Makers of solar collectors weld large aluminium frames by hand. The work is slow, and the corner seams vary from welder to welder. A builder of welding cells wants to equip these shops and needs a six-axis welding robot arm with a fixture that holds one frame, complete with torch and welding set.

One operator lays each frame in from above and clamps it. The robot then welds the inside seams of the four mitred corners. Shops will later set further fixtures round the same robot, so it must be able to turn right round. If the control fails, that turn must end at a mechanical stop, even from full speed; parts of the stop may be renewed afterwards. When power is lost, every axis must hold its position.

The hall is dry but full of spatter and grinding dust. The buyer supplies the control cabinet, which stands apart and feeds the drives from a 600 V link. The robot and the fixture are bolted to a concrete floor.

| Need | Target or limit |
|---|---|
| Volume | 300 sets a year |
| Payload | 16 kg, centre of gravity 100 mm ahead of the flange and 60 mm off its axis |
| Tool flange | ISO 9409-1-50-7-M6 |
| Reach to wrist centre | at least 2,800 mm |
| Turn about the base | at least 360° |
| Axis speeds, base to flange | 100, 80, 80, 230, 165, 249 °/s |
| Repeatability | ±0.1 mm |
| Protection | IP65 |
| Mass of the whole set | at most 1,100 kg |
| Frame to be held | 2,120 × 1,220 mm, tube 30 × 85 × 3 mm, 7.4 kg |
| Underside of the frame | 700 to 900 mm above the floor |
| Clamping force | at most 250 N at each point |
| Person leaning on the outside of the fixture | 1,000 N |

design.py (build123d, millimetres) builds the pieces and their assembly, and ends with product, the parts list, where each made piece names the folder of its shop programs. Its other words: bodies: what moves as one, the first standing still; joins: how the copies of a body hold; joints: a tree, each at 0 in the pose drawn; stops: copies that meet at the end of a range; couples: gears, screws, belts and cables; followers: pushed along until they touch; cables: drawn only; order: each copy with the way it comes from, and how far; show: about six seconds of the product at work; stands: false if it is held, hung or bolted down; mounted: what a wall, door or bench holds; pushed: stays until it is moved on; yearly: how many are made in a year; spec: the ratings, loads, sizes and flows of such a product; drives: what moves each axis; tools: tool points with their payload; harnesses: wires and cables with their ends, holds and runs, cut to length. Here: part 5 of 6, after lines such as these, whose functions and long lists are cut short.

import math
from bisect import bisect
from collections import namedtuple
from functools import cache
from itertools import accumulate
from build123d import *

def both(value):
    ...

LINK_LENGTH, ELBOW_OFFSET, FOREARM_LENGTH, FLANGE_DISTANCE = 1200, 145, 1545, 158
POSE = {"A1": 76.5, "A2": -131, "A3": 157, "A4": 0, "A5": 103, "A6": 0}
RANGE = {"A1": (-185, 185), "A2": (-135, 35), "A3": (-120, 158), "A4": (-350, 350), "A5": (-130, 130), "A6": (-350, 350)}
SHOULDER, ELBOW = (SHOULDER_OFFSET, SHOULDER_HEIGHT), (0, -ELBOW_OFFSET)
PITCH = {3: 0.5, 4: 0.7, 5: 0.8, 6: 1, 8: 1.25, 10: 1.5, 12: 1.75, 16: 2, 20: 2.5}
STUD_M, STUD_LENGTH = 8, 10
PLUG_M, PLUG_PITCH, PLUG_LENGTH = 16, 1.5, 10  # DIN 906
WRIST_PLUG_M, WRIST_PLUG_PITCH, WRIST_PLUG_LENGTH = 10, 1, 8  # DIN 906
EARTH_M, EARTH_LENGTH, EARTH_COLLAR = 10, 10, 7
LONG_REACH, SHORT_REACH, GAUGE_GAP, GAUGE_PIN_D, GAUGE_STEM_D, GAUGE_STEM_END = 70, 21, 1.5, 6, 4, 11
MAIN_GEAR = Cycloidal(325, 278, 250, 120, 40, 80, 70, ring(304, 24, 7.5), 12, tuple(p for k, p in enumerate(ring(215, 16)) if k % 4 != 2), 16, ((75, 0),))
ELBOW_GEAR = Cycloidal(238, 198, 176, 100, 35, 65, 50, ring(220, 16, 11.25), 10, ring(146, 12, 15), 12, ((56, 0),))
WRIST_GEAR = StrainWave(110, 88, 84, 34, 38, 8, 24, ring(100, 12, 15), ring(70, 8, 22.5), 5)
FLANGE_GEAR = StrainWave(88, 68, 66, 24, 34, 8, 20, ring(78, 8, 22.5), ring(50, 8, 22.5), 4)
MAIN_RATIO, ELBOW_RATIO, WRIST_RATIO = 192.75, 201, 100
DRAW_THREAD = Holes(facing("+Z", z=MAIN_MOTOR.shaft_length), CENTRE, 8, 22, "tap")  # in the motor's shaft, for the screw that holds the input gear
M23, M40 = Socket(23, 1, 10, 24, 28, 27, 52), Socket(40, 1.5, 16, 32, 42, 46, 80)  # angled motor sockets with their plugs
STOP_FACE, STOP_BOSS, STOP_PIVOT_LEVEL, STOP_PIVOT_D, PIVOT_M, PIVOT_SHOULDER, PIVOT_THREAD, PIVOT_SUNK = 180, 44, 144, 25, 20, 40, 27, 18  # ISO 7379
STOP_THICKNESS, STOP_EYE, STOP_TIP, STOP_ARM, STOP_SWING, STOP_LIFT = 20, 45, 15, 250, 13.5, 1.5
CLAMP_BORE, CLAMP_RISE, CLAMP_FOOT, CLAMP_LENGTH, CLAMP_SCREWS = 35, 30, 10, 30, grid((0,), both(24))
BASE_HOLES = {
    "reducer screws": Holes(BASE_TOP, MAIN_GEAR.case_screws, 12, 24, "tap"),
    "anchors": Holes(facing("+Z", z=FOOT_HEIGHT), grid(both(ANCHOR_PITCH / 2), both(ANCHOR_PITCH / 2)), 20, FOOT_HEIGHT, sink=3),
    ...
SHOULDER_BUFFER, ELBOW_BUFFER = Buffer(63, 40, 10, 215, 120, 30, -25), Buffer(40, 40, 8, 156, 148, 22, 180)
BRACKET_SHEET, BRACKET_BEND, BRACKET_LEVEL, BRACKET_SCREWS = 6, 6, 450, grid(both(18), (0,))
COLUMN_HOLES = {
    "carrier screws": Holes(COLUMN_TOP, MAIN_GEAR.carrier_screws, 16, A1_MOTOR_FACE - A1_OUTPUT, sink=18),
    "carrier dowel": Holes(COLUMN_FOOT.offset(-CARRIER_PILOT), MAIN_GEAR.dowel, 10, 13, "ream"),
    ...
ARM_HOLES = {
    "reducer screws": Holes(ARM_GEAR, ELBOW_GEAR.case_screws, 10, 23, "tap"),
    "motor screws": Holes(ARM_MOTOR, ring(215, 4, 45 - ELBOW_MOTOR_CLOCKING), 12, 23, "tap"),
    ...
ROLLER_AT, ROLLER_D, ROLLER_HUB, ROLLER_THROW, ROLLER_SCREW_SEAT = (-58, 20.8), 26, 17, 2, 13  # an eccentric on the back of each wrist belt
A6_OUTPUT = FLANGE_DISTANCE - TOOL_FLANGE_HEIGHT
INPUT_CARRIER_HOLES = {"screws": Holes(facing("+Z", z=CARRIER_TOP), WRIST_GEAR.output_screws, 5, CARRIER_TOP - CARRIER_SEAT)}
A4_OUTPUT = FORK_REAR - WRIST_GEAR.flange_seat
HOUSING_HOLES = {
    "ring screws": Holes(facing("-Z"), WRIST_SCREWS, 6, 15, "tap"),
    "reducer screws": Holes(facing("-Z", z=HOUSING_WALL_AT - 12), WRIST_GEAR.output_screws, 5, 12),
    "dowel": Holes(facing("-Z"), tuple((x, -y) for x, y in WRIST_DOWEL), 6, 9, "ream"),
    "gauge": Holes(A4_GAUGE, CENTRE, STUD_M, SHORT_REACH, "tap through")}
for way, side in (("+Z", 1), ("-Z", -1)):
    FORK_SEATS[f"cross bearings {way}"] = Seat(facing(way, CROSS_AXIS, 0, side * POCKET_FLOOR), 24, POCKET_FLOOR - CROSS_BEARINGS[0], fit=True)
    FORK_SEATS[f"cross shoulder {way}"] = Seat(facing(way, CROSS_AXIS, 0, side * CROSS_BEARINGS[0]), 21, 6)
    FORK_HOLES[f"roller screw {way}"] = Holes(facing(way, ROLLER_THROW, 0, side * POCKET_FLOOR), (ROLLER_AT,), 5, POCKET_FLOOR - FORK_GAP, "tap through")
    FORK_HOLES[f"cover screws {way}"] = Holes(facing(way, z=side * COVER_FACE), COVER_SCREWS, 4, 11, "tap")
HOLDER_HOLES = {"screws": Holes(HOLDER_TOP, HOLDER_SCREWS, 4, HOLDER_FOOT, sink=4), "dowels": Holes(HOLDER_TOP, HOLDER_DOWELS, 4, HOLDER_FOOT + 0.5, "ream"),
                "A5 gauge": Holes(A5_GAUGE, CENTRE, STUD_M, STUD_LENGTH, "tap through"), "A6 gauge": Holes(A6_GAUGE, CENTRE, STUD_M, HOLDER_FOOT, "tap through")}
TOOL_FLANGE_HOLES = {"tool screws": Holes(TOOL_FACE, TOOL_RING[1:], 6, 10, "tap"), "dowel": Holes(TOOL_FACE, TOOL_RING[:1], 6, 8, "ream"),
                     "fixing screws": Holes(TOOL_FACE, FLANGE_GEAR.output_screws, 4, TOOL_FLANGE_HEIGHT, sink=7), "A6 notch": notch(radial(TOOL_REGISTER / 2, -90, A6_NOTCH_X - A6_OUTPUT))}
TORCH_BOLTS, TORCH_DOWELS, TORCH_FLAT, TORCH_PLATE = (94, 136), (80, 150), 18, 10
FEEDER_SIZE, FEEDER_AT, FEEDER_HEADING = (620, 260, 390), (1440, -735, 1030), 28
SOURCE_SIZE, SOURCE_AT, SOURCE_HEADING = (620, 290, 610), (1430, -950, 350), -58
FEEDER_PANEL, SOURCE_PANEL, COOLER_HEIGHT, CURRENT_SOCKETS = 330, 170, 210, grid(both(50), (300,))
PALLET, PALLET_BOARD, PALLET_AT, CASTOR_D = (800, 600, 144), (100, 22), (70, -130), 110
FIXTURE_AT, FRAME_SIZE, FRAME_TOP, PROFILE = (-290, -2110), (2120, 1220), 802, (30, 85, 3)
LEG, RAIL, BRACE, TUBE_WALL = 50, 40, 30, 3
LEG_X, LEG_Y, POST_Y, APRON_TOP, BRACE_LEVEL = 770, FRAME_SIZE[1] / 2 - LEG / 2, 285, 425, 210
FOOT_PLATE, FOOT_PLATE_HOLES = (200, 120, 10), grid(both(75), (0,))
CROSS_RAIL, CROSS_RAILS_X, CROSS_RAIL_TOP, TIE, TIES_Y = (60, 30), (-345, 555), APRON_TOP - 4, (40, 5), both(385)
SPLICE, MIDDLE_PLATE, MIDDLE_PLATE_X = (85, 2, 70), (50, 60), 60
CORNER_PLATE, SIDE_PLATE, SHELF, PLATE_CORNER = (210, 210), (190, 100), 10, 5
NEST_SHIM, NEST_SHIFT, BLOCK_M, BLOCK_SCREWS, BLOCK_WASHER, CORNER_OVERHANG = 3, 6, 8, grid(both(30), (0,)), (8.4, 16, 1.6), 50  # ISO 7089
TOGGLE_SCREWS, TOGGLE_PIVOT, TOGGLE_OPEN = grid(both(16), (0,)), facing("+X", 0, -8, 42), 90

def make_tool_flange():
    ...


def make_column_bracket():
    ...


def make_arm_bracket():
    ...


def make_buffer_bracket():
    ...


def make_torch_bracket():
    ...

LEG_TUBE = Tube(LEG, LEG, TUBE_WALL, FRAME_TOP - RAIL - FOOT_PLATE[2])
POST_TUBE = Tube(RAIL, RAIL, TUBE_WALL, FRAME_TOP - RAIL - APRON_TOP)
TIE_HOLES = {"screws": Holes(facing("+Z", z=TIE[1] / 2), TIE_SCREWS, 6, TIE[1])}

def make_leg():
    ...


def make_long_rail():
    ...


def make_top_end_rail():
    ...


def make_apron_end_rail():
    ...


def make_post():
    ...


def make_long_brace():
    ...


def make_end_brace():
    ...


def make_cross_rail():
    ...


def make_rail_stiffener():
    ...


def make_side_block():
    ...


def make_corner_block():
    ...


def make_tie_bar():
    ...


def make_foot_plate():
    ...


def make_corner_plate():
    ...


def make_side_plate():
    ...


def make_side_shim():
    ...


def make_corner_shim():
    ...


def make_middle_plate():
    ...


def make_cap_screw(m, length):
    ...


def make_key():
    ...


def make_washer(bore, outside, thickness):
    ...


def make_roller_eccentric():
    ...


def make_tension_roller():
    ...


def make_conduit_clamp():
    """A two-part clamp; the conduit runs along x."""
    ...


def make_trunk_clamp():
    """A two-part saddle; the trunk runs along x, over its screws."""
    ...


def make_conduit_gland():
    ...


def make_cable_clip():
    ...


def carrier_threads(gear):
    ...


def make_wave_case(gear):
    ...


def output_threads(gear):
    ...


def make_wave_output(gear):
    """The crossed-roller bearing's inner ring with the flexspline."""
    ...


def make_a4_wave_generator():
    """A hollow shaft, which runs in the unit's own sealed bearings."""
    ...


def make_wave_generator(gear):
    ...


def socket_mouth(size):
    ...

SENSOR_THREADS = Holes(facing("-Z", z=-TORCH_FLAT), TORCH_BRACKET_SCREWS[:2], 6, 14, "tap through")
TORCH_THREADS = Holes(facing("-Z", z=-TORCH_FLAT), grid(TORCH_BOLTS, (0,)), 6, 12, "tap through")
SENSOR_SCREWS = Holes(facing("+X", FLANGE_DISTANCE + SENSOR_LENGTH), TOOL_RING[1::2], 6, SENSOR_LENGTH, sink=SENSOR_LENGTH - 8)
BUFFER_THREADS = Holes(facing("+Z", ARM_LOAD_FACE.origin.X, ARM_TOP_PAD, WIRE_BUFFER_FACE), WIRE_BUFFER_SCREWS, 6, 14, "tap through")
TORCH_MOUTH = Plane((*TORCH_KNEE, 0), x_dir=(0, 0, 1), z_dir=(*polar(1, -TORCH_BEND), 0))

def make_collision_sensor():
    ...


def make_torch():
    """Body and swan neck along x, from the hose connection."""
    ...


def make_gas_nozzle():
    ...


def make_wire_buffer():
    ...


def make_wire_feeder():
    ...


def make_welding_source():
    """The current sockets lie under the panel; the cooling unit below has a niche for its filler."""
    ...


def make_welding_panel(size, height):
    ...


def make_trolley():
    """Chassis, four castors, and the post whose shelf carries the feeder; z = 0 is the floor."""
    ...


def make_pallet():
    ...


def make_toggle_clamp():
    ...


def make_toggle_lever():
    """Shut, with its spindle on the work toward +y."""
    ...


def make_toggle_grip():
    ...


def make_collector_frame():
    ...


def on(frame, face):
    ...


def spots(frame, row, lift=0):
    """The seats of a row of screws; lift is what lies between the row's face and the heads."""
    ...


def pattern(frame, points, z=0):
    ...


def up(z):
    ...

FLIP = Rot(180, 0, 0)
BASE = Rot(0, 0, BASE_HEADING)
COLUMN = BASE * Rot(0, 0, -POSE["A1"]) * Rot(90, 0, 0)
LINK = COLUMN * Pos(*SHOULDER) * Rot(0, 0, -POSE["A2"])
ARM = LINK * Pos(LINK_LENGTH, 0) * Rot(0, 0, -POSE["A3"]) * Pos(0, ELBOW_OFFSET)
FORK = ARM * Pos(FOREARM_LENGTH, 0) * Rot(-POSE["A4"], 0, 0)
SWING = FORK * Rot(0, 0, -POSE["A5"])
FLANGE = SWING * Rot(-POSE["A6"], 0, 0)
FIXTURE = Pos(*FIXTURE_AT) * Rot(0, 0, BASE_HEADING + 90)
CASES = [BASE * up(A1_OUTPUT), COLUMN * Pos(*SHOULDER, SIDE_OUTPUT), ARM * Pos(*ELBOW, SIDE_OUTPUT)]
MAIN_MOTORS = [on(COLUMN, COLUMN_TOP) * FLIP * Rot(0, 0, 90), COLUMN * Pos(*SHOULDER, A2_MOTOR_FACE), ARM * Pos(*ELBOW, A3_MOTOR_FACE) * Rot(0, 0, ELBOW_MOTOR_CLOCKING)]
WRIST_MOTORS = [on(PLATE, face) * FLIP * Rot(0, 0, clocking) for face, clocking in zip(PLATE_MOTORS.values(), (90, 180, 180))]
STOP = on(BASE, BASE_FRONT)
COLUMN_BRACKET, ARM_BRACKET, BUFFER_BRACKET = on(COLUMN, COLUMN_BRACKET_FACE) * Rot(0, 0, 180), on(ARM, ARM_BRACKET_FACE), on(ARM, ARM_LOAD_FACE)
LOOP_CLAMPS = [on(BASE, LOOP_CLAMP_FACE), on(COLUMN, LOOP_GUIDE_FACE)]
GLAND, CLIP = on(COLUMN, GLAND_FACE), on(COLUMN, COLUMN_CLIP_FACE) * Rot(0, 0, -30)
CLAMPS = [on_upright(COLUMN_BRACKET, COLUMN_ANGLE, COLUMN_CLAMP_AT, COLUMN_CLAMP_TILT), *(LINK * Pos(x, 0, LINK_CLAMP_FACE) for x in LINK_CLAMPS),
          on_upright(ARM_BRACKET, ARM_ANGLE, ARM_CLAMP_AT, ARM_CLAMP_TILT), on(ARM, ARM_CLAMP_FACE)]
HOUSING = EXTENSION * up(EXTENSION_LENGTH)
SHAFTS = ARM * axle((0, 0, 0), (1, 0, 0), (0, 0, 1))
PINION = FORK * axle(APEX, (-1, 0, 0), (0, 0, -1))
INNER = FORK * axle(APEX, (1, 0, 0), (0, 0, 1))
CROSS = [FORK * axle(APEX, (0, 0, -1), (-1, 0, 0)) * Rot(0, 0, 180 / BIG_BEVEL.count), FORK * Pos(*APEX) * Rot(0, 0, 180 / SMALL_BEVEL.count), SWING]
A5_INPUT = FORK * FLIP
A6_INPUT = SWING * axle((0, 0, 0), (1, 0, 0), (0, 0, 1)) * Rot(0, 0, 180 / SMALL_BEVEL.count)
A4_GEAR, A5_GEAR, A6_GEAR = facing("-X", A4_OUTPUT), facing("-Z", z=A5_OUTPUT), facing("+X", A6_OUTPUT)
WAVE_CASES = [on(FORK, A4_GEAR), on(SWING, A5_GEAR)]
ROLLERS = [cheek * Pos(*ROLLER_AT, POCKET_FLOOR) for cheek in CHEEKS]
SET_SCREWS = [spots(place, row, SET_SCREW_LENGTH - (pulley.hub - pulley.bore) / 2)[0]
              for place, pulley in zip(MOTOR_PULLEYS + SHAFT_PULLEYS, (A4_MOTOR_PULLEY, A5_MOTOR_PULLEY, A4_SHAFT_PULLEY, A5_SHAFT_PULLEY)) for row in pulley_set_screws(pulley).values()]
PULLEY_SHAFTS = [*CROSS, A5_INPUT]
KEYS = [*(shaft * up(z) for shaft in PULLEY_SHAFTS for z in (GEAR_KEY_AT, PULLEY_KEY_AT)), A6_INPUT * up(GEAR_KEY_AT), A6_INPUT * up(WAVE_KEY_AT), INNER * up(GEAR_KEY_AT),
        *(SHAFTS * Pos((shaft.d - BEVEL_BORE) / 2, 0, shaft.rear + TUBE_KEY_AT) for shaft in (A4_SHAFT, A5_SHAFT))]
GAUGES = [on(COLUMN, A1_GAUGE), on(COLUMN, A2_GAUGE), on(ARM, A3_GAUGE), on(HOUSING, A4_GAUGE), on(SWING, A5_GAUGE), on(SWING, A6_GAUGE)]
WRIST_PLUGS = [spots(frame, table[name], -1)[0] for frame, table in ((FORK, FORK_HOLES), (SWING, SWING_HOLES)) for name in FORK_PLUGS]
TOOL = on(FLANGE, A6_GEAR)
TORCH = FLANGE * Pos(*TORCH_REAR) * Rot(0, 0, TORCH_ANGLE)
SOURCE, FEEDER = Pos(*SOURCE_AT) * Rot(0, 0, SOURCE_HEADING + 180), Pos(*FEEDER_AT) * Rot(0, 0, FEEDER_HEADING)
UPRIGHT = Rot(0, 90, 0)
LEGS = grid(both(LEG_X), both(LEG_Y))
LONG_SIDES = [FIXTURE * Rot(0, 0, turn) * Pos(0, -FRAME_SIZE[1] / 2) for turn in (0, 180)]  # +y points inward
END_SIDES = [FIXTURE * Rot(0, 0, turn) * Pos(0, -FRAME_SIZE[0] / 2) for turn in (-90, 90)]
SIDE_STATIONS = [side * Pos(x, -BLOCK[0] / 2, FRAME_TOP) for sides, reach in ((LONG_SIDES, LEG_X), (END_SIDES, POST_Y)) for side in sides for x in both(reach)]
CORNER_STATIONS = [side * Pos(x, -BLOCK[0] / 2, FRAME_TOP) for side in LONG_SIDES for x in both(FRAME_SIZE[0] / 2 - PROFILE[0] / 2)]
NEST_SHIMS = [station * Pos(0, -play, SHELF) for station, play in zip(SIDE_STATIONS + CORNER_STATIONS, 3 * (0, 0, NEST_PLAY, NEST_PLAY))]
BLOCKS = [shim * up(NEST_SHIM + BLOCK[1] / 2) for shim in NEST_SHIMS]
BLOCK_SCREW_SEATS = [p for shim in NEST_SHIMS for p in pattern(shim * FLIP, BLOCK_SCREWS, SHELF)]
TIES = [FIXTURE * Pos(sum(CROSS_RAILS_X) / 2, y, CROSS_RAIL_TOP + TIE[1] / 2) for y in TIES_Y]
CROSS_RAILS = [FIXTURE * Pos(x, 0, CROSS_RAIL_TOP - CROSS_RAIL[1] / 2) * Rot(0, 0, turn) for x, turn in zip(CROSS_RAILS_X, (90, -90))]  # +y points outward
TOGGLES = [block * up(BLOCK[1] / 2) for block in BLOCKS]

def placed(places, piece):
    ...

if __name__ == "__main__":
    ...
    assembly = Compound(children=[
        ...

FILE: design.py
        *placed(ROLLERS, make_roller_eccentric()),  # Roller eccentric
        *placed(ROLLERS, make_tension_roller()),  # Tension roller
        *placed([roller * Pos(ROLLER_THROW, 0, ROLLER_SCREW_SEAT) for roller in ROLLERS], make_cap_screw(5, 20)),  # Roller screw
        *placed(KEYS, make_key()),  # Key
        *placed(WAVE_CASES, make_wave_case(WRIST_GEAR)),  # Wrist reducer case
        *placed([on(ARM * Pos(FOREARM_LENGTH, 0), A4_GEAR), on(FORK, A5_GEAR)], make_wave_output(WRIST_GEAR)),  # Wrist flexspline
        on(FORK, A4_GEAR) * make_a4_wave_generator(),  # A4 wave generator-1
        on(FORK, A5_GEAR) * make_wave_generator(WRIST_GEAR),  # A5 wave generator-1
        *placed([p for case in WAVE_CASES for p in pattern(case, WRIST_GEAR.case_screws, -WRIST_GEAR.flange_top)], make_cap_screw(4, 25)),  # Wrist case screw
        *placed(spots(HOUSING, HOUSING_HOLES["reducer screws"]), make_cap_screw(5, 20)),  # A4 output screw
        *placed(spots(A5_INPUT, INPUT_CARRIER_HOLES["screws"]), make_cap_screw(5, 16)),  # A5 output screw
        on(SWING, A6_GEAR) * make_wave_case(FLANGE_GEAR),  # Flange reducer case-1
        TOOL * make_wave_output(FLANGE_GEAR),  # Flange flexspline-1
        A6_INPUT * up(A6_OUTPUT) * make_wave_generator(FLANGE_GEAR),  # A6 wave generator-1
        *placed(pattern(on(SWING, A6_GEAR), FLANGE_GEAR.case_screws, -FLANGE_GEAR.flange_top), make_cap_screw(4, 20)),  # Flange case screw
        TOOL * make_tool_flange(),  # Tool flange-1
        *placed(spots(TOOL, TOOL_FLANGE_HOLES["fixing screws"]), make_cap_screw(4, 16)),  # Tool flange screw

        *placed(LOOP_CLAMPS, make_trunk_clamp()),  # Trunk clamp
        GLAND * make_conduit_gland(),  # Conduit gland-1
        *placed(CLAMPS, make_conduit_clamp()),  # Conduit clamp
        *placed([*spots(BASE, BASE_HOLES["trunk clamp"], CLAMP_FOOT), *spots(COLUMN, COLUMN_HOLES["gland screws"], CLAMP_FOOT),
                 *(p for clamp in CLAMPS for p in pattern(clamp, CLAMP_SCREWS, CLAMP_FOOT)), *spots(COLUMN, COLUMN_HOLES["loop guide"], CLAMP_FOOT)], make_cap_screw(6, 16)),  # Clamp screw
        CLIP * make_cable_clip(),  # Cable clip-1
        COLUMN_BRACKET * make_column_bracket(),  # Column bracket-1
        ARM_BRACKET * make_arm_bracket(),  # Arm bracket-1
        BUFFER_BRACKET * make_buffer_bracket(),  # Buffer bracket-1
        *placed([*spots(COLUMN, COLUMN_HOLES["bracket screws"], BRACKET_SHEET), *spots(ARM, ARM_HOLES["bracket screws"], BRACKET_SHEET),
                 *spots(ARM, ARM_HOLES["load screws"], BRACKET_SHEET), *spots(ARM, BUFFER_THREADS, BRACKET_SHEET)], make_cap_screw(6, 16)),  # Bracket screw

        FLANGE * make_collision_sensor(),  # Collision sensor-1
        *placed(spots(FLANGE, SENSOR_SCREWS), make_cap_screw(6, 16)),  # Sensor screw
        FLANGE * up(-TORCH_FLAT - TORCH_PLATE) * make_torch_bracket(),  # Torch bracket-1
        *placed(spots(FLANGE, SENSOR_THREADS, TORCH_PLATE) + spots(TORCH, TORCH_THREADS, TORCH_PLATE), make_cap_screw(6, 20)),  # Torch screw

        TORCH * make_torch(),  # Torch-1
        on(TORCH, TORCH_MOUTH) * make_gas_nozzle(),  # Gas nozzle-1
        ARM * make_wire_buffer(),  # Wire buffer-1
        SOURCE * Pos(*PALLET_AT, -SOURCE_AT[2]) * make_pallet(),  # Pallet-1
        SOURCE * up(-SOURCE_AT[2]) * make_trolley(),  # Trolley-1
        SOURCE * make_welding_source(),  # Welding source-1
        SOURCE * make_welding_panel(SOURCE_SIZE, SOURCE_PANEL),  # Source panel-1
        FEEDER * make_wire_feeder(),  # Wire feeder-1
        FEEDER * make_welding_panel(FEEDER_SIZE, FEEDER_PANEL),  # Feeder panel-1

        *placed(pattern(FIXTURE, LEGS), make_foot_plate()),  # Foot plate
        *placed([p * UPRIGHT for p in pattern(FIXTURE, LEGS, FOOT_PLATE[2] + LEG_TUBE.length / 2)], make_leg()),  # Leg
        *placed([side * Pos(0, LEG / 2, BRACE_LEVEL) for side in LONG_SIDES], make_long_brace()),  # Long brace
        *placed([side * Pos(0, FRAME_SIZE[0] / 2 - LEG_X, BRACE_LEVEL) for side in END_SIDES], make_end_brace()),  # End brace
        *placed([side * Pos(0, y, z - RAIL / 2) for y, z in ((-RAIL / 2, APRON_TOP), (RAIL / 2, FRAME_TOP)) for side in LONG_SIDES], make_long_rail()),  # Long rail
        *placed([side * Pos(0, RAIL / 2, APRON_TOP - RAIL / 2) for side in END_SIDES], make_apron_end_rail()),  # Apron end rail
        *placed([side * Pos(0, RAIL / 2, FRAME_TOP - RAIL / 2) for side in END_SIDES], make_top_end_rail()),  # Top end rail
        *placed([side * Pos(x, RAIL / 2, APRON_TOP + POST_TUBE.length / 2) * UPRIGHT for side in END_SIDES for x in both(POST_Y)], make_post()),  # Post
        *placed(CROSS_RAILS, make_cross_rail()),  # Cross rail
        *placed([rail * Pos(0, (CROSS_RAIL[0] + BRACE) / 2) for rail in CROSS_RAILS], make_rail_stiffener()),  # Rail stiffener
        *placed(TIES, make_tie_bar()),  # Tie bar
        *placed([p for tie in TIES for p in spots(tie, TIE_HOLES["screws"])], make_cap_screw(6, 10)),  # Tie screw
        *placed(SIDE_STATIONS, make_side_plate()),  # Side plate
        *placed([station * turn for station, turn in zip(CORNER_STATIONS, 2 * (up(SHELF) * Rot(0, 180, 0), Pos()))], make_corner_plate()),  # Corner plate
        LONG_SIDES[1] * Pos(MIDDLE_PLATE_X, RAIL, FRAME_TOP) * make_middle_plate(),  # Middle plate-1
        *placed(NEST_SHIMS[:len(SIDE_STATIONS)], make_side_shim()),  # Side shim
        *placed(NEST_SHIMS[len(SIDE_STATIONS):], make_corner_shim()),  # Corner shim
        *placed(BLOCK_SCREW_SEATS, make_washer(*BLOCK_WASHER)),  # Block washer
        *placed([seat * up(BLOCK_WASHER[2]) for seat in BLOCK_SCREW_SEATS], make_cap_screw(BLOCK_M, 25)),  # Block screw
        *placed(BLOCKS[:len(SIDE_STATIONS)], make_side_block()),  # Side block
        *placed([block * Rot(0, 0, turn) for block, turn in zip(BLOCKS[len(SIDE_STATIONS):], 2 * (180, 0))], make_corner_block()),  # Corner block
        *placed(TOGGLES, make_toggle_clamp()),  # Toggle clamp
        *placed(TOGGLES, make_toggle_lever()),  # Toggle lever
        *placed(TOGGLES, make_toggle_grip()),  # Toggle grip
        *placed([p for toggle in TOGGLES for p in pattern(toggle, TOGGLE_SCREWS, 4)], make_cap_screw(6, 10)),  # Toggle screw
        FIXTURE * up(FRAME_TOP + SHELF + NEST_SHIM + PROFILE[1] / 2) * make_collector_frame(),  # Collector frame-1
    ])


# ================================================================ the product
def point(frame, *local):
    return [round(v, 3) for v in (frame * Pos(*(local or (0, 0, 0)))).position]


def way(frame, *local):
    return [round(v, 6) for v in ((frame * Pos(*(local or (0, 0, 1)))).position - frame.position).normalized()]


def copies(name, last=1, first=1):
    return [f"{name}-{k}" for k in range(first, last + 1)]


def batch(name, size, number):
    """The numbered set of copies that belongs to one joint."""
    return copies(name, size * number, size * (number - 1) + 1)


def made(material, finish, *names):
    return {name: {"folder": name.lower().replace(" ", "_"), "material": material, "finish": finish} for name in names}


def unit(bought, finish, grams, material="steel"):
    return {name: {"bought": bought, "finish": finish, "material": material, "grams": mass} for name, mass in grams.items()}


def standard(bought, *names):
    return {name: {"bought": bought} for name in names}


def threads(*rows):
    return [{"male": False, "d": row.d, "pitch": PITCH[row.d], "from": point(row.face.location, x, y, 0), "to": point(row.face.location, x, y, -row.depth)} for row in rows for x, y in row.spots]


def stud(m, length, fine=None):
    return [{"male": True, "d": m, "pitch": fine or PITCH[m], "from": [0, 0, 0], "to": [0, 0, -length]}]


def socket_thread(size):
    mouth = socket_mouth(size).location
    return [{"male": True, "d": size.m, "pitch": size.pitch, "from": point(mouth), "to": point(mouth, 0, 0, -size.thread - 2)}]


def plug_thread(size):
    return [{"male": False, "d": size.m, "pitch": size.pitch, "from": [0, 0, -size.thread], "to": [0, 0, 0]}]


ORANGE, BLACK, GREY, RED = "#e66a17 paint", "#16171d paint", "#77797c paint", "#cf2a17 paint"
# Motors and reducers are catalogue types with shafts, input gears and hole patterns to the robot maker's order
MAIN_REDUCER, ELBOW_REDUCER = "cycloidal reducer of RV-500N type, 192.75:1, 4900 Nm", "cycloidal reducer of RV-160N type, 201:1, 1600 Nm"
# The crossed rollers of axis 4 carry 103 Nm at rest and 210 in work, of 258 allowed; an emergency stop's 370 Nm is a quarter of their static rating.
WRIST_REDUCER, FLANGE_REDUCER = (f"strain wave reducer size {size}, 100:1, with sealed crossed-roller bearing" for size in (25, 20))
MAIN_SERVO = "AC servo motor of 1FK7101 type, shaft 32x58, 600 V, 27 Nm, 4.9 kW, with 24 V brake and resolver"
WRIST_SERVO = "AC servo motor of 1FK7060 type, shaft 19x40, 600 V, 6 Nm, 1.7 kW, with 24 V brake and resolver"
WELDING_SOURCE, WIRE_FEEDER = "CMT welding source, 320 A, with cooling unit and robot interface", "CMT feeder unit VR 7000"
TOGGLE, WELDING_TORCH = "vertical toggle clamp, 200 N", "water-cooled push-pull MIG robot torch, 36 degree neck, with M8 socket for the collision contact"
MOTOR_ENTRY, DATA_ENTRY = (f"split EMC multi-cable gland 50, IP66, with a contact spring for each screen, {cables}" for cables in ("2 x 14.5, 10 and 3 x 8.1", "6 x 5.4"))
MOTOR_CONNECTOR = ("Han 24 B EMC bulkhead socket with gasket and Han-Modular frame, crimp contacts: 2 C modules (3 poles, 690 V 40 A), "
                   "2 E Protected modules (6 poles, 830 V 16 A), a blank module, a DD module (12 poles, 250 V 10 A)")

PIECES = {
    **made("ductile iron", BLACK, "Base frame"),
    **made("ductile iron", ORANGE, "Rotating column"),
    **made("aluminium A356", ORANGE, "Link arm", "Arm housing", "Arm extension", "Wrist housing", "Wrist fork", "Swing housing"),  # the foundry treats them to T6
    **made("aluminium A356", BLACK, "Connector box"),
    **made("aluminium 6061-T6", ORANGE, "Motor plate", "Fork cover"),
    **made("aluminium 5052-H32", ORANGE, "Shoulder cover", "Elbow cover", "Belt hatch"),
    **made("aluminium 5052-H32", BLACK, "Motor box lid", "Data box lid"),
    **made("aluminium 6061-T6", "aluminium", "Torch bracket", "Gauge holder"),
    **made("steel DC01", BLACK, "Front drum cover", "Rear drum cover", "Stop guard", "Glide shelf", "Loop floor", "Loop skirt", "Skirt flange"),
    **made("mild steel S235", BLACK, "Seam strip", "Column bracket", "Arm bracket", "Buffer bracket"),
    **made("rubber NBR", "black rubber", "Fork gasket"),
    **made("foam", "black rubber", "Lid gasket"),  # closed-cell EPDM
    **made("FR4", "green", "Resolver board"),
    **made("wear steel 450 HB", "blackened steel", "Trailing stop"),
    **made("alloy steel 42CrMo4", "blackened steel", "Stop pin"),
    **made("TPU", "white plastic", "Stop cushion"),
    **made("structural steel S355", "steel", "A4 drive tube", "A5 drive tube", "A6 drive rod", "A4 sleeve", "A5 sleeve", "A6 sleeve"),
    **made("steel C45", "blackened steel", "A4 motor pulley", "A5 motor pulley", "A4 shaft pulley", "A5 shaft pulley", "Wrist pulley"),
    **made("alloy steel 42CrMo4", "steel", "A6 inner shaft", "Cross shaft", "A5 input shaft", "A6 input shaft", "Trunnion", "Input carrier", "Tool flange", "Seal sleeve"),
    **made("case-hardening steel 16MnCr5", "steel", "A5 pinion shaft", "A5 bevel gear", "A6 bevel gear"),
    **made("aluminium 7075-T6", "aluminium", "Bearing cartridge"),
    **made("stainless steel 303", "stainless steel", "Gauge cartridge", "Long gauge pin", "Short gauge pin"),
    **made("stainless steel 304", "stainless steel", "Gauge spring", "Cartridge shim"),
    **made("mild steel S235", GREY, "Foot plate", "Leg", "Long brace", "End brace", "Long rail", "Apron end rail", "Top end rail", "Post", "Side plate", "Side block", "Corner block"),
    **made("mild steel S235", "#c4c8cc paint", "Cross rail", "Rail stiffener", "Tie bar", "Corner plate", "Middle plate"),
    **made("galvanised steel DX51D", "zinc steel", "Side shim", "Corner shim"),
    **made("TPU", "white plastic", "Wrist cushion"),
    **unit(MAIN_REDUCER, "steel", {"Main reducer case": 17000, "Main reducer bearing": 670, "Main reducer carrier": 26000, "Main cycloid disc": 5200, "A1 input gear": 1100, "A2 input gear": 750}),
    **unit(ELBOW_REDUCER, "steel", {"Elbow reducer case": 7000, "Elbow reducer bearing": 480, "Elbow reducer carrier": 10000, "Elbow cycloid disc": 1900, "A3 input gear": 900}),
    **unit(WRIST_REDUCER, "steel", {"Wrist reducer case": 900, "Wrist flexspline": 450, "A4 wave generator": 330, "A5 wave generator": 240}),
    **unit(FLANGE_REDUCER, "steel", {"Flange reducer case": 500, "Flange flexspline": 290, "A6 wave generator": 135}),
    **unit(MAIN_SERVO, "#1f232c paint", {"Main motor housing": 6500}, "aluminium"),
    **unit(MAIN_SERVO, "copper", {"Main motor stator": 9000, "Main motor resolver": 200}),
    **unit(MAIN_SERVO, "steel", {"Main motor brake": 1800, "Main motor rotor": 6400, "Main power socket": 210, "Main motor socket": 60}),
    **unit(WRIST_SERVO, "#1f232c paint", {"Wrist motor housing": 2400}, "aluminium"),
    **unit(WRIST_SERVO, "copper", {"Wrist motor stator": 2900, "Wrist motor resolver": 80}),
    **unit(WRIST_SERVO, "steel", {"Wrist motor brake": 550, "Wrist motor rotor": 1950, "Wrist motor socket": 60}),
    **unit("M40 power plug, 6 pins, 630 V 70 A", "nickel", {"Main power plug": 380}, "brass"),
    **unit("M23 power plug, 6 pins, 630 V 28 A", "nickel", {"Wrist power plug": 110}, "brass"),
    **unit("M23 signal plug, 12 pins", "nickel", {"Resolver plug": 100}, "brass"),
    **unit(MOTOR_CONNECTOR, "aluminium", {"Power socket": 420}, "aluminium"),
    **unit("M23 flange socket, 12 pins", "nickel", {"Data socket": 45}, "brass"),
    **unit("toothed belt HTD 550-5M-9", "black rubber", {"Rear belt": 22}, "rubber"),
    **unit("toothed belt HTD 405-5M-9", "black rubber", {"Wrist belt": 16}, "rubber"),
    **unit("eccentric belt tension roller 26x11 on ball bearings", "steel", {"Roller eccentric": 28, "Tension roller": 20}),
    **unit("plug-in bellows coupling with clamp hubs, 19 keyed to 12", "aluminium", {"Coupling": 110}, "aluminium"),
    **unit("shaft seal DIN 3760 A 50x72x8 FKM", "brown rubber", {"Input seal": 25}, "rubber FKM"),
    **unit("shaft seal with dust lip DIN 3760 AS 115x130x8 FKM", "brown rubber", {"Wrist seal": 35}, "rubber FKM"),
    **unit("shaft seal DIN 3760 A 40x62x7 FKM", "brown rubber", {"Trunnion seal": 18}, "rubber FKM"),
    **unit("shaft seal DIN 3760 A 15x24x7 FKM", "brown rubber", {"Cross seal": 3}, "rubber FKM"),
    **unit("shaft seal G 20x28x4 FKM", "brown rubber", {"Pinion seal": 2}, "rubber FKM"),
    **unit("shaft seal G 12x18x3 FKM", "brown rubber", {"Inner seal": 0.8}, "rubber FKM"),
    **unit("polyurethane stop buffer 63x40, 92 Shore A, with M10 stud", "white plastic", {"Shoulder buffer": 190}, "rubber"),
    **unit("polyurethane stop buffer 40x40, 92 Shore A, with M8 stud", "white plastic", {"Elbow buffer": 80}, "rubber"),
    **unit("shoulder screw ISO 7379 25x40 M20", "blackened steel", {"Pivot screw": 335}),
    **unit("diamond locating pin 4x12, hardened and ground, with p6 press-fit shank", "steel", {"Holder diamond pin": 0.9}),
    **unit("diamond locating pin 6x16, hardened and ground, with p6 press-fit shank", "steel", {"Diamond pin": 2.8}),
    **unit("diamond locating pin 10x24, hardened and ground, with p6 press-fit shank", "steel", {"Carrier dowel": 11.6}),
    **unit("hardened washer EN 14399-6 17x30x4", "blackened steel", {"Shoulder washer": 15}),
    **unit("hardened washer EN 14399-6 13x24x3", "blackened steel", {"Elbow washer": 7.5}),
    **unit("hardened washer DIN 6340 6.4x17x3", "blackened steel", {"Belt motor washer": 4.6}),
    **unit("shim ring DIN 988 10x16x0.5", "steel", {"Gear shim": 0.5}),
    **unit("sealing plug for a 40 hole", "black rubber", {"Port plug": 11}, "rubber"),
    **unit("push-on protective cap 15", "light grey plastic", {"Gauge cap": 0.8}, "LDPE"),
    **unit("earthing stud M10 with contact collar and nut", "brass", {"Earth stud": 50}, "brass"),
    **unit("screw plug DIN 906 M16x1.5", "zinc steel", {"Oil plug": 13}),
    **unit("screw plug DIN 906 M10x1", "zinc steel", {"Wrist oil plug": 4}),
    **unit("parallel key DIN 6885 A 3x3x10", "steel", {"Key": 0.7}),
    **unit("circlip DIN 472 68", "blackened steel", {"Rear circlip": 20}, "spring steel"),
    **unit("circlip DIN 472 24", "blackened steel", {"Cross circlip": 1.6}, "spring steel"),
    **unit("circlip DIN 471 20", "blackened steel", {"Pinion circlip": 1.3}, "spring steel"),
    **unit("circlip DIN 472 32", "blackened steel", {"Nose circlip": 2.3}, "spring steel"),
    **unit("circlip DIN 471 10", "blackened steel", {"Hub circlip": 0.35}, "spring steel"),
    **unit("snap ring SW 40", "blackened steel", {"A4 snap ring": 3.4}, "spring steel"),
    **unit("snap ring SW 25", "blackened steel", {"A5 snap ring": 1.3}, "spring steel"),
    **unit("snap ring SW 12", "blackened steel", {"A6 snap ring": 0.4}, "spring steel"),
    **unit("urethane-coated ball bearing 6705-2RS, 25x35x4", "steel", {"6705 inner ring": 3, "6705 outer ring": 4.5}),
    **unit("urethane-coated ball bearing 6705-2RS, 25x35x4", "white plastic", {"6705 tyre": 0.8}, "TPU"),
    **unit("urethane-coated ball bearing 6701-2RS, 12x20x4", "steel", {"6701 inner ring": 1.2, "6701 outer ring": 2}),
    **unit("urethane-coated ball bearing 6701-2RS, 12x20x4", "white plastic", {"6701 tyre": 0.3}, "TPU"),
    **unit("ball bearing 6008-2RS", "steel", {"6008 inner ring": 75, "6008 outer ring": 115}),
    **unit("ball bearing 6908-2RS", "steel", {"6908 inner ring": 45, "6908 outer ring": 70}),
    **unit("split strain-relief gland with flange, for bundles to 37", "black plastic", {"Conduit gland": 40}, "PA6"),
    **unit("two-part conduit clamp, size 29", "black plastic", {"Conduit clamp": 55}, "PA6"),
    **unit("two-part cable saddle, for bundles of 36", "black plastic", {"Trunk clamp": 55}, "PA6"),
    **unit("clip-on edge seal with side lip for 2 mm sheet, NBR, 1750 long", "black rubber", {"Drum seal": 210}, "rubber NBR"),
    **unit(MOTOR_ENTRY, "black rubber", {"Motor box grommet": 28}, "rubber"), **unit(MOTOR_ENTRY, "nickel", {"Motor screen plate": 130}, "brass"),
    **unit(DATA_ENTRY, "black rubber", {"Data box grommet": 34}, "rubber"), **unit(DATA_ENTRY, "nickel", {"Data screen plate": 145}, "brass"),
    **unit("earth terminal bar, 8 spring clamps to 6 mm2", "brass", {"Earth bar": 70}, "brass"),
    **unit("spacer ring 5.3x8x2", "stainless steel", {"Lid spacer": 0.45}, "stainless steel 304"),
    **unit("cable clip 23 with M8 stud", "black plastic", {"Cable clip": 12}, "PA6"),
    **unit("torch collision mount for ISO 9409-1-50, with a break contact 24 V 0.1 A on an M8 socket", "aluminium", {"Collision sensor": 750}, "aluminium"),
    **unit(WELDING_TORCH, "black plastic", {"Torch": 1700}, "brass"),
    **unit(WELDING_TORCH, "copper", {"Gas nozzle": 90}, "copper"),
    **unit("CMT wire buffer", "#d8342a plastic", {"Wire buffer": 900}, "PA6"),
    **unit(WELDING_SOURCE, RED, {"Welding source": 50000}), **unit(WELDING_SOURCE, BLACK, {"Source panel": 700}),
    **unit(WIRE_FEEDER, RED, {"Wire feeder": 17000}), **unit(WIRE_FEEDER, BLACK, {"Feeder panel": 500}),
    **unit("welding trolley with braked castors", "#22262e paint", {"Trolley": 26000}),
    **unit("half pallet 800x600", "pine", {"Pallet": 10000}, "pine"),
    **unit(TOGGLE, "zinc steel", {"Toggle clamp": 140, "Toggle lever": 190}),
    **unit(TOGGLE, "#d8342a plastic", {"Toggle grip": 30}, "PVC"),
    **unit("solar collector frame, 2120 x 1220", "aluminium", {"Collector frame": 7400}, "aluminium"),
    **{f"{size} {part} ring": {"bought": f"BEARING {size}"} for size in ("6801", "6804", "6805", "6900", "6901", "6201") for part in ("inner", "outer")},  # sealed and greased for life
    **standard("ORING 273x3", "Main O-ring"), **standard("ORING 193x3", "Elbow O-ring"), **standard("ORING 80x3", "Carrier O-ring"),
    **standard("ISO2338 6x16", "Dowel"), **standard("ISO2338 4x12", "Holder dowel"), **standard("DIN6799 3.2", "Gauge clip"),
    **standard("ISO4026 M4x6", "Set screw"), **standard("ISO7380 M4x12", "Fork cover screw"), **standard("ISO7380 M6x12", "Skirt screw"), **standard("ISO7089 M8", "Block washer"),
    **standard("ISO7380 M5x12", "Link cover screw", "Hatch screw"), **standard("ISO7380 M5x16", "Lid screw"), **standard("ISO7380 M6x8", "Drum screw", "Guard screw"),
    **standard("ISO4762 M3x8", "Board screw", "Data socket screw", "Earth bar screw"), **standard("ISO4762 M4x8", "Power socket screw"),
    **standard("ISO4762 M4x10", "Holder screw"), **standard("ISO4762 M4x12", "Trunnion screw"), **standard("ISO4762 M4x16", "Tool flange screw"),
    **standard("ISO4762 M4x20", "Flange case screw"), **standard("ISO4762 M4x25", "Wrist case screw"),
    **standard("ISO4762 M5x16", "A5 output screw"), **standard("ISO4762 M5x20", "A4 output screw", "Roller screw"),
    **standard("ISO4762 M6x10", "Toggle screw", "Tie screw"), **standard("ISO4762 M6x16", "Bracket screw", "Clamp screw", "Sensor screw"),
    **standard("ISO4762 M6x20", "Plate screw", "Torch screw"), **standard("ISO4762 M6x25", "Wrist ring screw"), **standard("ISO4762 M6x30", "Belt motor screw", "Box screw"),
    **standard("ISO4762 M8x25", "Wrist motor screw", "Draw screw", "Stop screw", "Block screw"), **standard("ISO4762 M8x30", "Extension screw"),
    **standard("ISO4762 M10x50", "Elbow case screw"), **standard("ISO4762 M12x35", "Main motor screw"),
    **standard("ISO4762 M12x55", "Elbow carrier screw"), **standard("ISO4762 M12x60", "Main case screw"), **standard("ISO4762 M16x60", "Main carrier screw")}
THREADS = {
    "Main reducer carrier": threads(carrier_threads(MAIN_GEAR)), "Elbow reducer carrier": threads(carrier_threads(ELBOW_GEAR)), "Main motor rotor": threads(DRAW_THREAD),
    "Wrist flexspline": threads(output_threads(WRIST_GEAR)), "Flange flexspline": threads(output_threads(FLANGE_GEAR)),
    "Collision sensor": threads(SENSOR_THREADS), "Torch": threads(TORCH_THREADS), "Wire buffer": threads(BUFFER_THREADS),
    "Rotating column": threads(COLUMN_HOLES["A1 gauge"], COLUMN_HOLES["A2 gauge"]), "Arm housing": threads(ARM_HOLES["A3 gauge"]),
    "Wrist housing": threads(HOUSING_HOLES["gauge"]), "Gauge holder": threads(HOLDER_HOLES["A5 gauge"], HOLDER_HOLES["A6 gauge"]),
    **dict.fromkeys(("Cable clip", "Gauge cartridge"), stud(STUD_M, STUD_LENGTH)), "Pivot screw": stud(PIVOT_M, PIVOT_THREAD),
    "Shoulder buffer": stud(SHOULDER_BUFFER.m, STUD_LENGTH), "Elbow buffer": stud(ELBOW_BUFFER.m, STUD_LENGTH),
    "Oil plug": stud(PLUG_M, PLUG_LENGTH, PLUG_PITCH), "Wrist oil plug": stud(WRIST_PLUG_M, WRIST_PLUG_LENGTH, WRIST_PLUG_PITCH), "Earth stud": stud(EARTH_M, EARTH_LENGTH),
    "Main power socket": socket_thread(M40), **dict.fromkeys(("Main motor socket", "Wrist motor socket"), socket_thread(M23)),
    "Main power plug": plug_thread(M40), **dict.fromkeys(("Wrist power plug", "Resolver plug"), plug_thread(M23))}
for name, listed in THREADS.items():
    PIECES[name]["threads"] = listed
for name in ("Rear circlip", "Cross circlip", "Nose circlip", "Pinion circlip", "Hub circlip", "A4 snap ring", "A5 snap ring", "A6 snap ring", "Gauge clip"):
    PIECES[name]["flexible"] = True
PIECES["Collector frame"]["prop"] = True


def stator(size, k):
    """All that stands still in a motor."""
    sockets = [f"Main power socket-{k}", f"Main motor socket-{k}"] if size == "Main" else batch("Wrist motor socket", 2, k)
    return [f"{size} motor {part}-{k}" for part in ("housing", "stator", "brake", "resolver")] + sockets


def motor(size, k):
    return [*stator(size, k), f"{size} motor rotor-{k}"]


def gear_case(size, k):
    return [f"{size} reducer case-{k}", *batch(f"{size} reducer bearing", 2, k)]


def gear_output(size, k):
    return [f"{size} reducer carrier-{k}", *batch(f"{size} cycloid disc", 2, k)]


def bearing(size, k=1):
    return [f"{size} inner ring-{k}", f"{size} outer ring-{k}"]


def steady(size, k):
    return [*bearing(size, k), f"{size} tyre-{k}"]


def gauge(axis):
    return [f"Gauge cartridge-{axis}", f"Long gauge pin-{axis}" if axis < 4 else f"Short gauge pin-{axis - 3}", *(f"Gauge {part}-{axis}" for part in ("spring", "clip", "cap"))]


def keyed(number):
    """The two keys of a wrist shaft, and the circlips of its hubs."""
    return batch("Key", 2, number) + batch("Hub circlip", 2, number)


BODIES = {
    "base": ["Base frame-1"],
    "trailing stop": ["Trailing stop-1"],
    "column": ["Rotating column-1", *gear_output("Main", 1), *gear_case("Main", 2), *stator("Main", 1), *stator("Main", 2), *copies("Main motor screw", 8), *copies("Input seal", 2),
               *batch("Main carrier screw", 12, 1), *batch("Main case screw", 24, 2), "Main O-ring-2", "Carrier O-ring-1", "Carrier dowel-1", "Stop pin-1", "Stop screw-1",
               "Loop skirt-1", "Skirt flange-1", *copies("Skirt screw", 4), *gauge(1), *gauge(2),
               *copies("Oil plug", 3, 2), "Oil plug-5", *copies("Main power plug", 2), *copies("Resolver plug", 2), "Conduit gland-1", "Conduit clamp-1", *copies("Clamp screw", 6, 3), "Cable clip-1",
               "Column bracket-1", *copies("Bracket screw", 2), "Trunk clamp-2", *copies("Clamp screw", 16, 15)],
    "link arm": ["Link arm-1", *gear_output("Main", 2), *gear_output("Elbow", 1), *batch("Main carrier screw", 12, 2), *copies("Elbow carrier screw", 12), *copies("Carrier O-ring", 3, 2),
                 *copies("Carrier dowel", 3, 2), "Shoulder cover-1", "Elbow cover-1", *copies("Link cover screw", 12), *copies("Conduit clamp", 3, 2), *copies("Clamp screw", 10, 7),
                 *copies("Shoulder washer", 12), *copies("Elbow washer", 12), *copies("Shoulder buffer", 2), *copies("Elbow buffer", 2)],
    "arm": ["Arm housing-1", *gear_case("Elbow", 1), *copies("Elbow case screw", 16), "Elbow O-ring-1", "Input seal-3", *stator("Main", 3), *batch("Main motor screw", 4, 3), "Motor plate-1",
            *copies("Plate screw", 7), *stator("Wrist", 1), *stator("Wrist", 2), *stator("Wrist", 3), *copies("Wrist motor screw", 4), *copies("Belt motor screw", 8), *copies("Belt motor washer", 8),
            "Main power plug-3", *copies("Wrist power plug", 3), *copies("Resolver plug", 6, 3), "Belt hatch-1", *copies("Hatch screw", 4), "Port plug-1",
            *copies("Rear belt", 2), "6008 outer ring-1", "6908 outer ring-1", "Rear circlip-1", "Arm extension-1", *copies("Extension screw", 12), *copies("Dowel", 3), "Diamond pin-1", "Wrist housing-1",
            *copies("Wrist ring screw", 10), "Wrist seal-1", "Wrist flexspline-1", *copies("A4 output screw", 8), *gauge(3), *gauge(4), "Oil plug-4", "Oil plug-6", *copies("Conduit clamp", 5, 4),
            *copies("Clamp screw", 14, 11), "Arm bracket-1", "Buffer bracket-1", *copies("Bracket screw", 10, 3), "Wire buffer-1"],
    "fork": ["Wrist fork-1", "Seal sleeve-1", "Wrist reducer case-1", *batch("Wrist case screw", 12, 1), "Wrist flexspline-2", *copies("A5 output screw", 8), "Bearing cartridge-1", *copies("6804 outer ring", 2),
             "6900 outer ring-1", *copies("6901 outer ring", 8), *copies("Cross circlip", 4), "Trunnion-1", *copies("Trunnion screw", 6), "6908 inner ring-2", *copies("Wrist belt", 2),
             "Input carrier-1", *copies("Cross seal", 4), "Pinion seal-1", *copies("Cartridge shim", 2), *copies("Wrist oil plug", 2), *copies("Wrist cushion", 2),
             *copies("Fork gasket", 2), *copies("Fork cover", 2), *copies("Fork cover screw", 14), *copies("Roller eccentric", 2), *copies("Roller screw", 2)],
    "swing": ["Swing housing-1", "Wrist reducer case-2", *batch("Wrist case screw", 12, 2), "6908 outer ring-2", "Trunnion seal-1", "6901 outer ring-9", "6201 outer ring-1", "Nose circlip-1",
              "Flange reducer case-1", *copies("Flange case screw", 8), *copies("Wrist oil plug", 4, 3), "Gauge holder-1", *copies("Holder screw", 2), "Holder dowel-1", "Holder diamond pin-1", *gauge(5), *gauge(6)],
    "flange": ["Tool flange-1", "Flange flexspline-1", *copies("Tool flange screw", 8), *copies("Dowel", 6, 4), *copies("Diamond pin", 3, 2), "Collision sensor-1", *copies("Sensor screw", 4),
               "Torch bracket-1", *copies("Torch screw", 4), "Torch-1", "Gas nozzle-1"],
    **{f"A{k} rotor": [f"Main motor rotor-{k}", f"A{k} input gear-1", f"Draw screw-{k}"] for k in (1, 2, 3)},
    "A4 rotor": ["Wrist motor rotor-1", "A4 motor pulley-1", *batch("Set screw", 2, 1)],
    "A5 rotor": ["Wrist motor rotor-2", "A5 motor pulley-1", *batch("Set screw", 2, 2)],
    "A4 shaft": ["A4 drive tube-1", "A4 sleeve-1", "A4 shaft pulley-1", "Key-12", *batch("Set screw", 2, 3), "A4 wave generator-1", "6008 inner ring-1", "6908 inner ring-1", *copies("A4 snap ring", 3),
                 "6805 outer ring-1", *copies("6705 outer ring", 2), *copies("6705 tyre", 2)],
    "A5 shaft": ["A5 drive tube-1", "A5 sleeve-1", "A5 shaft pulley-1", "Key-13", *batch("Set screw", 2, 4), "A5 pinion shaft-1", "Pinion circlip-1", *copies("6804 inner ring", 2), "Inner seal-1",
                 "6805 inner ring-1", *copies("6705 inner ring", 2), *copies("A5 snap ring", 4), *copies("6801 outer ring", 2), *copies("6701 outer ring", 3), *copies("6701 tyre", 3)],
    "A6 shaft": ["A6 drive rod-1", "A6 sleeve-1", "Coupling-1", "Wrist motor rotor-3", "A6 inner shaft-1", "A6 bevel gear-1", "Key-11", "Hub circlip-11", "Gear shim-5", "6900 inner ring-1",
                 *copies("6801 inner ring", 2), *copies("6701 inner ring", 3), *copies("A6 snap ring", 6)],
    "A5 cross shaft": ["Cross shaft-1", "A5 bevel gear-1", "Gear shim-1", "Wrist pulley-1", *keyed(1), *batch("6901 inner ring", 2, 1)],
    "A6 cross shaft": ["Cross shaft-2", "A6 bevel gear-2", "Gear shim-2", "Wrist pulley-2", *keyed(2), *batch("6901 inner ring", 2, 2)],
    "A6 centre shaft": ["Cross shaft-3", "A6 bevel gear-3", "Gear shim-3", "Wrist pulley-4", *keyed(3), *batch("6901 inner ring", 2, 3)],
    "A5 input": ["A5 input shaft-1", "A5 wave generator-1", "Wrist pulley-3", *keyed(4), *batch("6901 inner ring", 2, 4)],
    "A6 input": ["A6 input shaft-1", "A6 wave generator-1", "A6 bevel gear-4", "Gear shim-4", *keyed(5), "6901 inner ring-9", "6201 inner ring-1"],
    "A5 roller": ["Tension roller-1"], "A6 roller": ["Tension roller-2"],
    **{f"toggle {k}": [f"Toggle lever-{k}", f"Toggle grip-{k}"] for k in range(1, len(TOGGLES) + 1)}}


def joined(how, host, *guests):
    return [[guest, host, how] for guest in guests]


JOINS = [
    *joined("glue", "Base frame-1", *copies("Stop cushion", 2)), *joined("weld", "Stop guard-1", "Glide shelf-1", "Loop floor-1"), *joined("weld", "Loop skirt-1", "Skirt flange-1"),
    *(["Drum seal-1", cover, "clamp"] for cover in ("Front drum cover-1", "Rear drum cover-1")),
    *([f"Gauge cap-{k}", f"Gauge cartridge-{k}", "press"] for k in range(1, len(GAUGES) + 1)),
    *joined("press", "Rotating column-1", *copies("Input seal", 2), "Carrier dowel-1"),
    *joined("press", "Link arm-1", *copies("Carrier dowel", 3, 2)),
    *joined("press", "Arm housing-1", "Input seal-3", *copies("Dowel", 2), "Diamond pin-1", "Port plug-1"), *joined("press", "Torch bracket-1", *copies("Dowel", 6, 5), *copies("Diamond pin", 3, 2)),
    *joined("press", "Arm extension-1", "Dowel-3"), *joined("press", "Tool flange-1", "Dowel-4"), *joined("press", "Wrist housing-1", "Wrist seal-1"),
    *joined("press", "A4 drive tube-1", "6805 outer ring-1", *copies("6705 tyre", 2)), *joined("press", "A5 drive tube-1", "6801 outer ring-1", *copies("6701 tyre", 3)),
    # the inner rings slide along the long shafts to their snap rings, and are set there with retaining compound
    *joined("glue", "A4 drive tube-1", "6008 inner ring-1", "6908 inner ring-1"), *joined("glue", "A5 drive tube-1", "6805 inner ring-1", *copies("6705 inner ring", 2)),
    *joined("glue", "A6 drive rod-1", "6801 inner ring-1", *copies("6701 inner ring", 3)),
    *joined("weld", "A4 drive tube-1", "A4 sleeve-1"), *joined("weld", "A5 drive tube-1", "A5 sleeve-1"), *joined("weld", "A6 drive rod-1", "A6 sleeve-1"),  # TIG
    *joined("clamp", "Coupling-1", "A6 drive rod-1", "Wrist motor rotor-3"),  # each half is clamped on first, and they plug together; drawn as one
    *joined("press", "Wrist fork-1", "Seal sleeve-1", *copies("Cross seal", 2)), *joined("press", "Trunnion-1", "Cross seal-3"), *joined("press", "Input carrier-1", "Cross seal-4"),
    *joined("glue", "Wrist fork-1", *copies("Wrist cushion", 2)),
    *joined("press", "Bearing cartridge-1", "Pinion seal-1"), *joined("press", "A5 pinion shaft-1", *copies("6804 inner ring", 2), "6801 outer ring-2", "Inner seal-1"),
    *joined("press", "Swing housing-1", "6908 outer ring-2", "Trunnion seal-1", "Holder dowel-1", "Holder diamond pin-1"), *joined("press", "A6 inner shaft-1", "A6 bevel gear-1", "6900 inner ring-1"),
    *(join for body in ("A5 cross shaft", "A6 cross shaft", "A6 centre shaft", "A5 input", "A6 input")
      for join in joined("press", BODIES[body][0], *(copy for copy in BODIES[body] if "inner ring" in copy))),
    *joined("press", "Connector box-1", "Motor box grommet-1"), *joined("press", "Connector box-2", "Data box grommet-1"),
    *joined("rests", "Trolley-1", "Welding source-1", "Wire feeder-1"),  # the source latches onto the trolley and the feeder sits on a swivel pin
    *joined("rests", "Pallet-1", "Trolley-1"), *(["Collector frame-1", shim, "rests"] for shim in copies("Corner shim", 4)),
    # the fixture is MAG welded
    *(join for k in range(4) for join in joined("weld", f"Leg-{k + 1}", f"Foot plate-{k + 1}", f"Long brace-{k % 2 + 1}", f"End brace-{k // 2 + 1}", f"Long rail-{k % 2 + 1}", f"Long rail-{k % 2 + 3}")),
    *(join for k in (1, 2) for join in (
        *joined("weld", f"Apron end rail-{k}", *batch("Long rail", 2, 1), *batch("Post", 2, k)),
        *joined("weld", f"Top end rail-{k}", *batch("Long rail", 2, 2), *batch("Post", 2, k), *batch("Side plate", 2, k + 2)),
        *joined("weld", f"Long rail-{k + 2}", *batch("Side plate", 2, k), *batch("Corner plate", 2, k)),
        *joined("weld", f"Cross rail-{k}", *batch("Long rail", 2, 1), f"Rail stiffener-{k}"))),
    *joined("weld", "Long rail-4", "Middle plate-1")]


def hinge(name, parent, body, frame, *axis):
    joint = {"name": name, "type": "hinge", "on": parent, "moves": body, "at": point(frame), "axis": way(frame, *axis)}
    return {**joint, "range": [end - POSE[name] for end in RANGE[name]]} if name in RANGE else joint


JOINTS = [
    hinge("A1", "base", "column", CASES[0], 0, 0, -1), hinge("A2", "column", "link arm", LINK, 0, 0, -1), hinge("A3", "link arm", "arm", ARM * Pos(*ELBOW), 0, 0, -1),
    hinge("A4", "arm", "fork", FORK * Pos(A4_OUTPUT, 0), -1, 0, 0), hinge("A5", "fork", "swing", FORK, 0, 0, -1), hinge("A6", "swing", "flange", TOOL, 0, 0, -1),
    {**hinge("trailing stop", "base", "trailing stop", STOP), "range": [0, 2 * STOP_SWING]},
    *({**hinge(f"toggle {k}", "base", f"toggle {k}", on(toggle, TOGGLE_PIVOT)), "range": [0, TOGGLE_OPEN], "holds_by": [f"Toggle lever-{k}", f"Toggle clamp-{k}"]}  # past centre
      for k, toggle in enumerate(TOGGLES, 1)),
    *(hinge(body, parent, body, frame) for body, parent, frame in (
        ("A1 rotor", "column", MAIN_MOTORS[0]), ("A2 rotor", "column", MAIN_MOTORS[1]), ("A3 rotor", "arm", MAIN_MOTORS[2]), ("A4 rotor", "arm", WRIST_MOTORS[0]), ("A5 rotor", "arm", WRIST_MOTORS[1] * FLIP),
        ("A4 shaft", "arm", SHAFTS), ("A5 shaft", "fork", PINION), ("A6 shaft", "fork", INNER), ("A5 cross shaft", "fork", CROSS[0]), ("A6 cross shaft", "fork", CROSS[1]),
        ("A6 centre shaft", "swing", SWING), ("A5 input", "fork", A5_INPUT), ("A6 input", "swing", A6_INPUT), ("A5 roller", "fork", ROLLERS[0]), ("A6 roller", "fork", ROLLERS[1])))]


def couple(follower, drive, first, second, **how):
    return {"follows": follower, "drive": drive, "between": [first, second], **how}

COUPLES = [
    couple("A1 rotor", "A1", "A1 input gear-1", "Main reducer carrier-1", ratio=MAIN_RATIO - 1, unit=True),
    couple("A2 rotor", "A2", "A2 input gear-1", "Main reducer carrier-2", ratio=-MAIN_RATIO, unit=True),
    couple("A3 rotor", "A3", "A3 input gear-1", "Elbow reducer carrier-1", ratio=ELBOW_RATIO, unit=True),
    couple("A4 shaft", "A4", "A4 wave generator-1", "Wrist reducer case-1", ratio=-WRIST_RATIO - 1, unit=True),
    couple("A4 rotor", "A4 shaft", "A4 motor pulley-1", "A4 shaft pulley-1", belt="Rear belt-1"),
    couple("A5 input", "A5", "A5 wave generator-1", "Wrist reducer case-2", ratio=WRIST_RATIO + 1, unit=True),
    couple("A5 cross shaft", "A5 input", "Wrist pulley-1", "Wrist pulley-3", belt="Wrist belt-1"),
    couple("A5 roller", "A5 input", "Tension roller-1", "Wrist pulley-3", belt="Wrist belt-1", crossed=True),  # it runs on the back of an open belt
    couple("A5 shaft", "A5 cross shaft", "A5 pinion shaft-1", "A5 bevel gear-1", ratio=-1),
    couple("A5 rotor", "A5 shaft", "A5 motor pulley-1", "A5 shaft pulley-1", belt="Rear belt-2"),
    couple("A6 input", "A6", "A6 wave generator-1", "Flange flexspline-1", ratio=WRIST_RATIO, unit=True),
    couple("A6 centre shaft", "A6 input", "A6 bevel gear-3", "A6 bevel gear-4", ratio=-1),
    couple("A6 cross shaft", "A6 centre shaft", "Wrist pulley-2", "Wrist pulley-4", belt="Wrist belt-2"),
    couple("A6 roller", "A6 centre shaft", "Tension roller-2", "Wrist pulley-4", belt="Wrist belt-2", crossed=True),  # it runs on the back of an open belt
    couple("A6 shaft", "A6 cross shaft", "A6 bevel gear-1", "A6 bevel gear-2", ratio=-1)]


# ---------------------------------------------------------------- order of assembly
def put(names, frame=None, travel=0):
    """A step; the copies come in along the frame's z, from below it if the travel is negative."""
    step = {"put": [names] if isinstance(names, str) else names}
    return {**step, "from": way(frame, 0, 0, travel), "travel": abs(travel)} if frame else step


def each(name, places, travel, first=1):
    return [put(f"{name}-{k}", place, travel) for k, place in enumerate(places, first)]


def group(name, *steps):
    return {"group": name, "steps": list(steps)}


def led(names, frame, *moves):
    return {"put": names, "path": [[round(b - a, 3) for a, b in zip(point(frame), point(frame, *move))] for move in moves]}


def round_about(name, places, centre, lift):
    """Fasteners that are brought up from the side, each toward the centre, and then go in along their axes."""
    return [led([f"{name}-{k}"], place, (0, 0, lift), (*(-v for v in point(place.inverse() * centre)[:2]), 0)) for k, place in enumerate(places, 1)]


def shaft_pulley(axis, k):
    steps = [led([f"Set screw-{n}"], SET_SCREWS[n - 1], (0, 0, 15 if axis == "A4" else 24), (-110, 0, 0)) for n in (2 * k + 3, 2 * k + 4)]
    return [led([f"Key-{k + 11}"], SHAFTS, (10, 0, 0), (0, 0, -90)), put(f"{axis} shaft pulley-1", SHAFTS, -90), *steps, {"put": [f"Rear belt-{k}"], "in_place": "threaded"}]


def keys(*numbers):
    return [put(f"Key-{k}", KEYS[k - 1] * Rot(0, 90, 0), 10) for k in numbers]


def pulley_shaft(k, name, *shims):
    """The shaft slides in with its inner bearing; the outer one follows the seal, warmed so that it slips onto its journal."""
    frame = PULLEY_SHAFTS[k - 1]
    return [group(f"pulley shaft {k}", put(name), put(bearing("6901", 2 * k - 1), frame, -40), *(put(shim, frame, -30) for shim in shims), *keys(2 * k - 1)), put(f"@pulley shaft {k}", frame, 90),
            put(f"Cross seal-{k}", frame, 45), put(bearing("6901", 2 * k), frame, 40), put(f"Cross circlip-{k}", frame, 40), led([f"Key-{2 * k}"], frame, (5, 0, 0), (0, 0, 20))]


def mastering_gauge(axis):
    (cartridge, pin, spring, clip, cap), frame = gauge(axis), GAUGES[axis - 1]
    return [group(f"gauge {axis}", put(cartridge), put(pin, frame, -25), put(spring, frame, 15), put(clip, frame * Rot(0, 90, 0), -15), put(cap, frame, 15)),
            put(f"@gauge {axis}", frame, (LONG_REACH if axis < 4 else SHORT_REACH) + 5)]


def long_shaft(axis, name, size, count, locator):
    """Its steadies and its locating bearing go on from the rear, the foremost first, each against a snap ring."""
    steps = [step for k in range(count, 0, -1) for step in (put(f"{axis} snap ring-{k + 2}", SHAFTS, -1450), put(steady(size, k), SHAFTS, -1450))]
    return [group(f"{axis} shaft", put(name), put(f"{axis} sleeve-1", SHAFTS, 30), *steps,
                  put(f"{axis} snap ring-2", SHAFTS, -40), put(bearing(locator), SHAFTS, -40), put(f"{axis} snap ring-1", SHAFTS, -40)), put(f"@{axis} shaft", SHAFTS, -1530)]


def main_motor(k):
    seat = MAIN_MOTORS[k - 1]
    return [put(f"Input seal-{k}", seat, -480), group(f"A{k} motor", put(motor("Main", k)), put(f"A{k} input gear-1", seat, 70), put(f"Draw screw-{k}", seat, 150)),
            put(f"@A{k} motor", seat, -520), put(batch("Main motor screw", 4, k), seat, -480)]


def clamp(k):
    return [put(f"Conduit clamp-{k}", CLAMPS[k - 1], 40), put(batch("Clamp screw", 2, k + 2), CLAMPS[k - 1], 70)]


SWING_STEPS = [
    put("Swing housing-1"), put(bearing("6908", 2), SWING, 30), put("Trunnion seal-1", SWING, 20), led(["A6 bevel gear-4"], SWING, (-10, 0, 0), (0, 0, -90)),
    group("A6 input", put("A6 input shaft-1"), put(bearing("6901", 9), A6_INPUT, -50), put(bearing("6201"), A6_INPUT, 40), put("Gear shim-4", A6_INPUT, -30), *keys(9, 10)), put("@A6 input", A6_INPUT, 120),
    put("Nose circlip-1", A6_INPUT, 30), led(["Hub circlip-9"], SWING, (-10, 0, 0), (0, 0, -90)),
    put(["Flange reducer case-1", "Flange flexspline-1", "A6 wave generator-1"], TOOL, 40), put(copies("Flange case screw", 8), TOOL, 40), put("Hub circlip-10", TOOL, 30),
    group("tool flange", put("Tool flange-1"), put("Dowel-4", TOOL, 20)), put("@tool flange", TOOL, 20), put(copies("Tool flange screw", 8), TOOL, 30),
    put(["Wrist reducer case-2", "Wrist flexspline-2", "A5 wave generator-1"], SWING, -50), put(batch("Wrist case screw", 12, 2), SWING, -40), *each("Wrist oil plug", WRIST_PLUGS[2:], 20, 3),
    put(["Holder dowel-1", "Holder diamond pin-1"], SWING, -20), put("Gauge holder-1", SWING, -20), put(copies("Holder screw", 2), SWING, -40), *mastering_gauge(5), *mastering_gauge(6)]
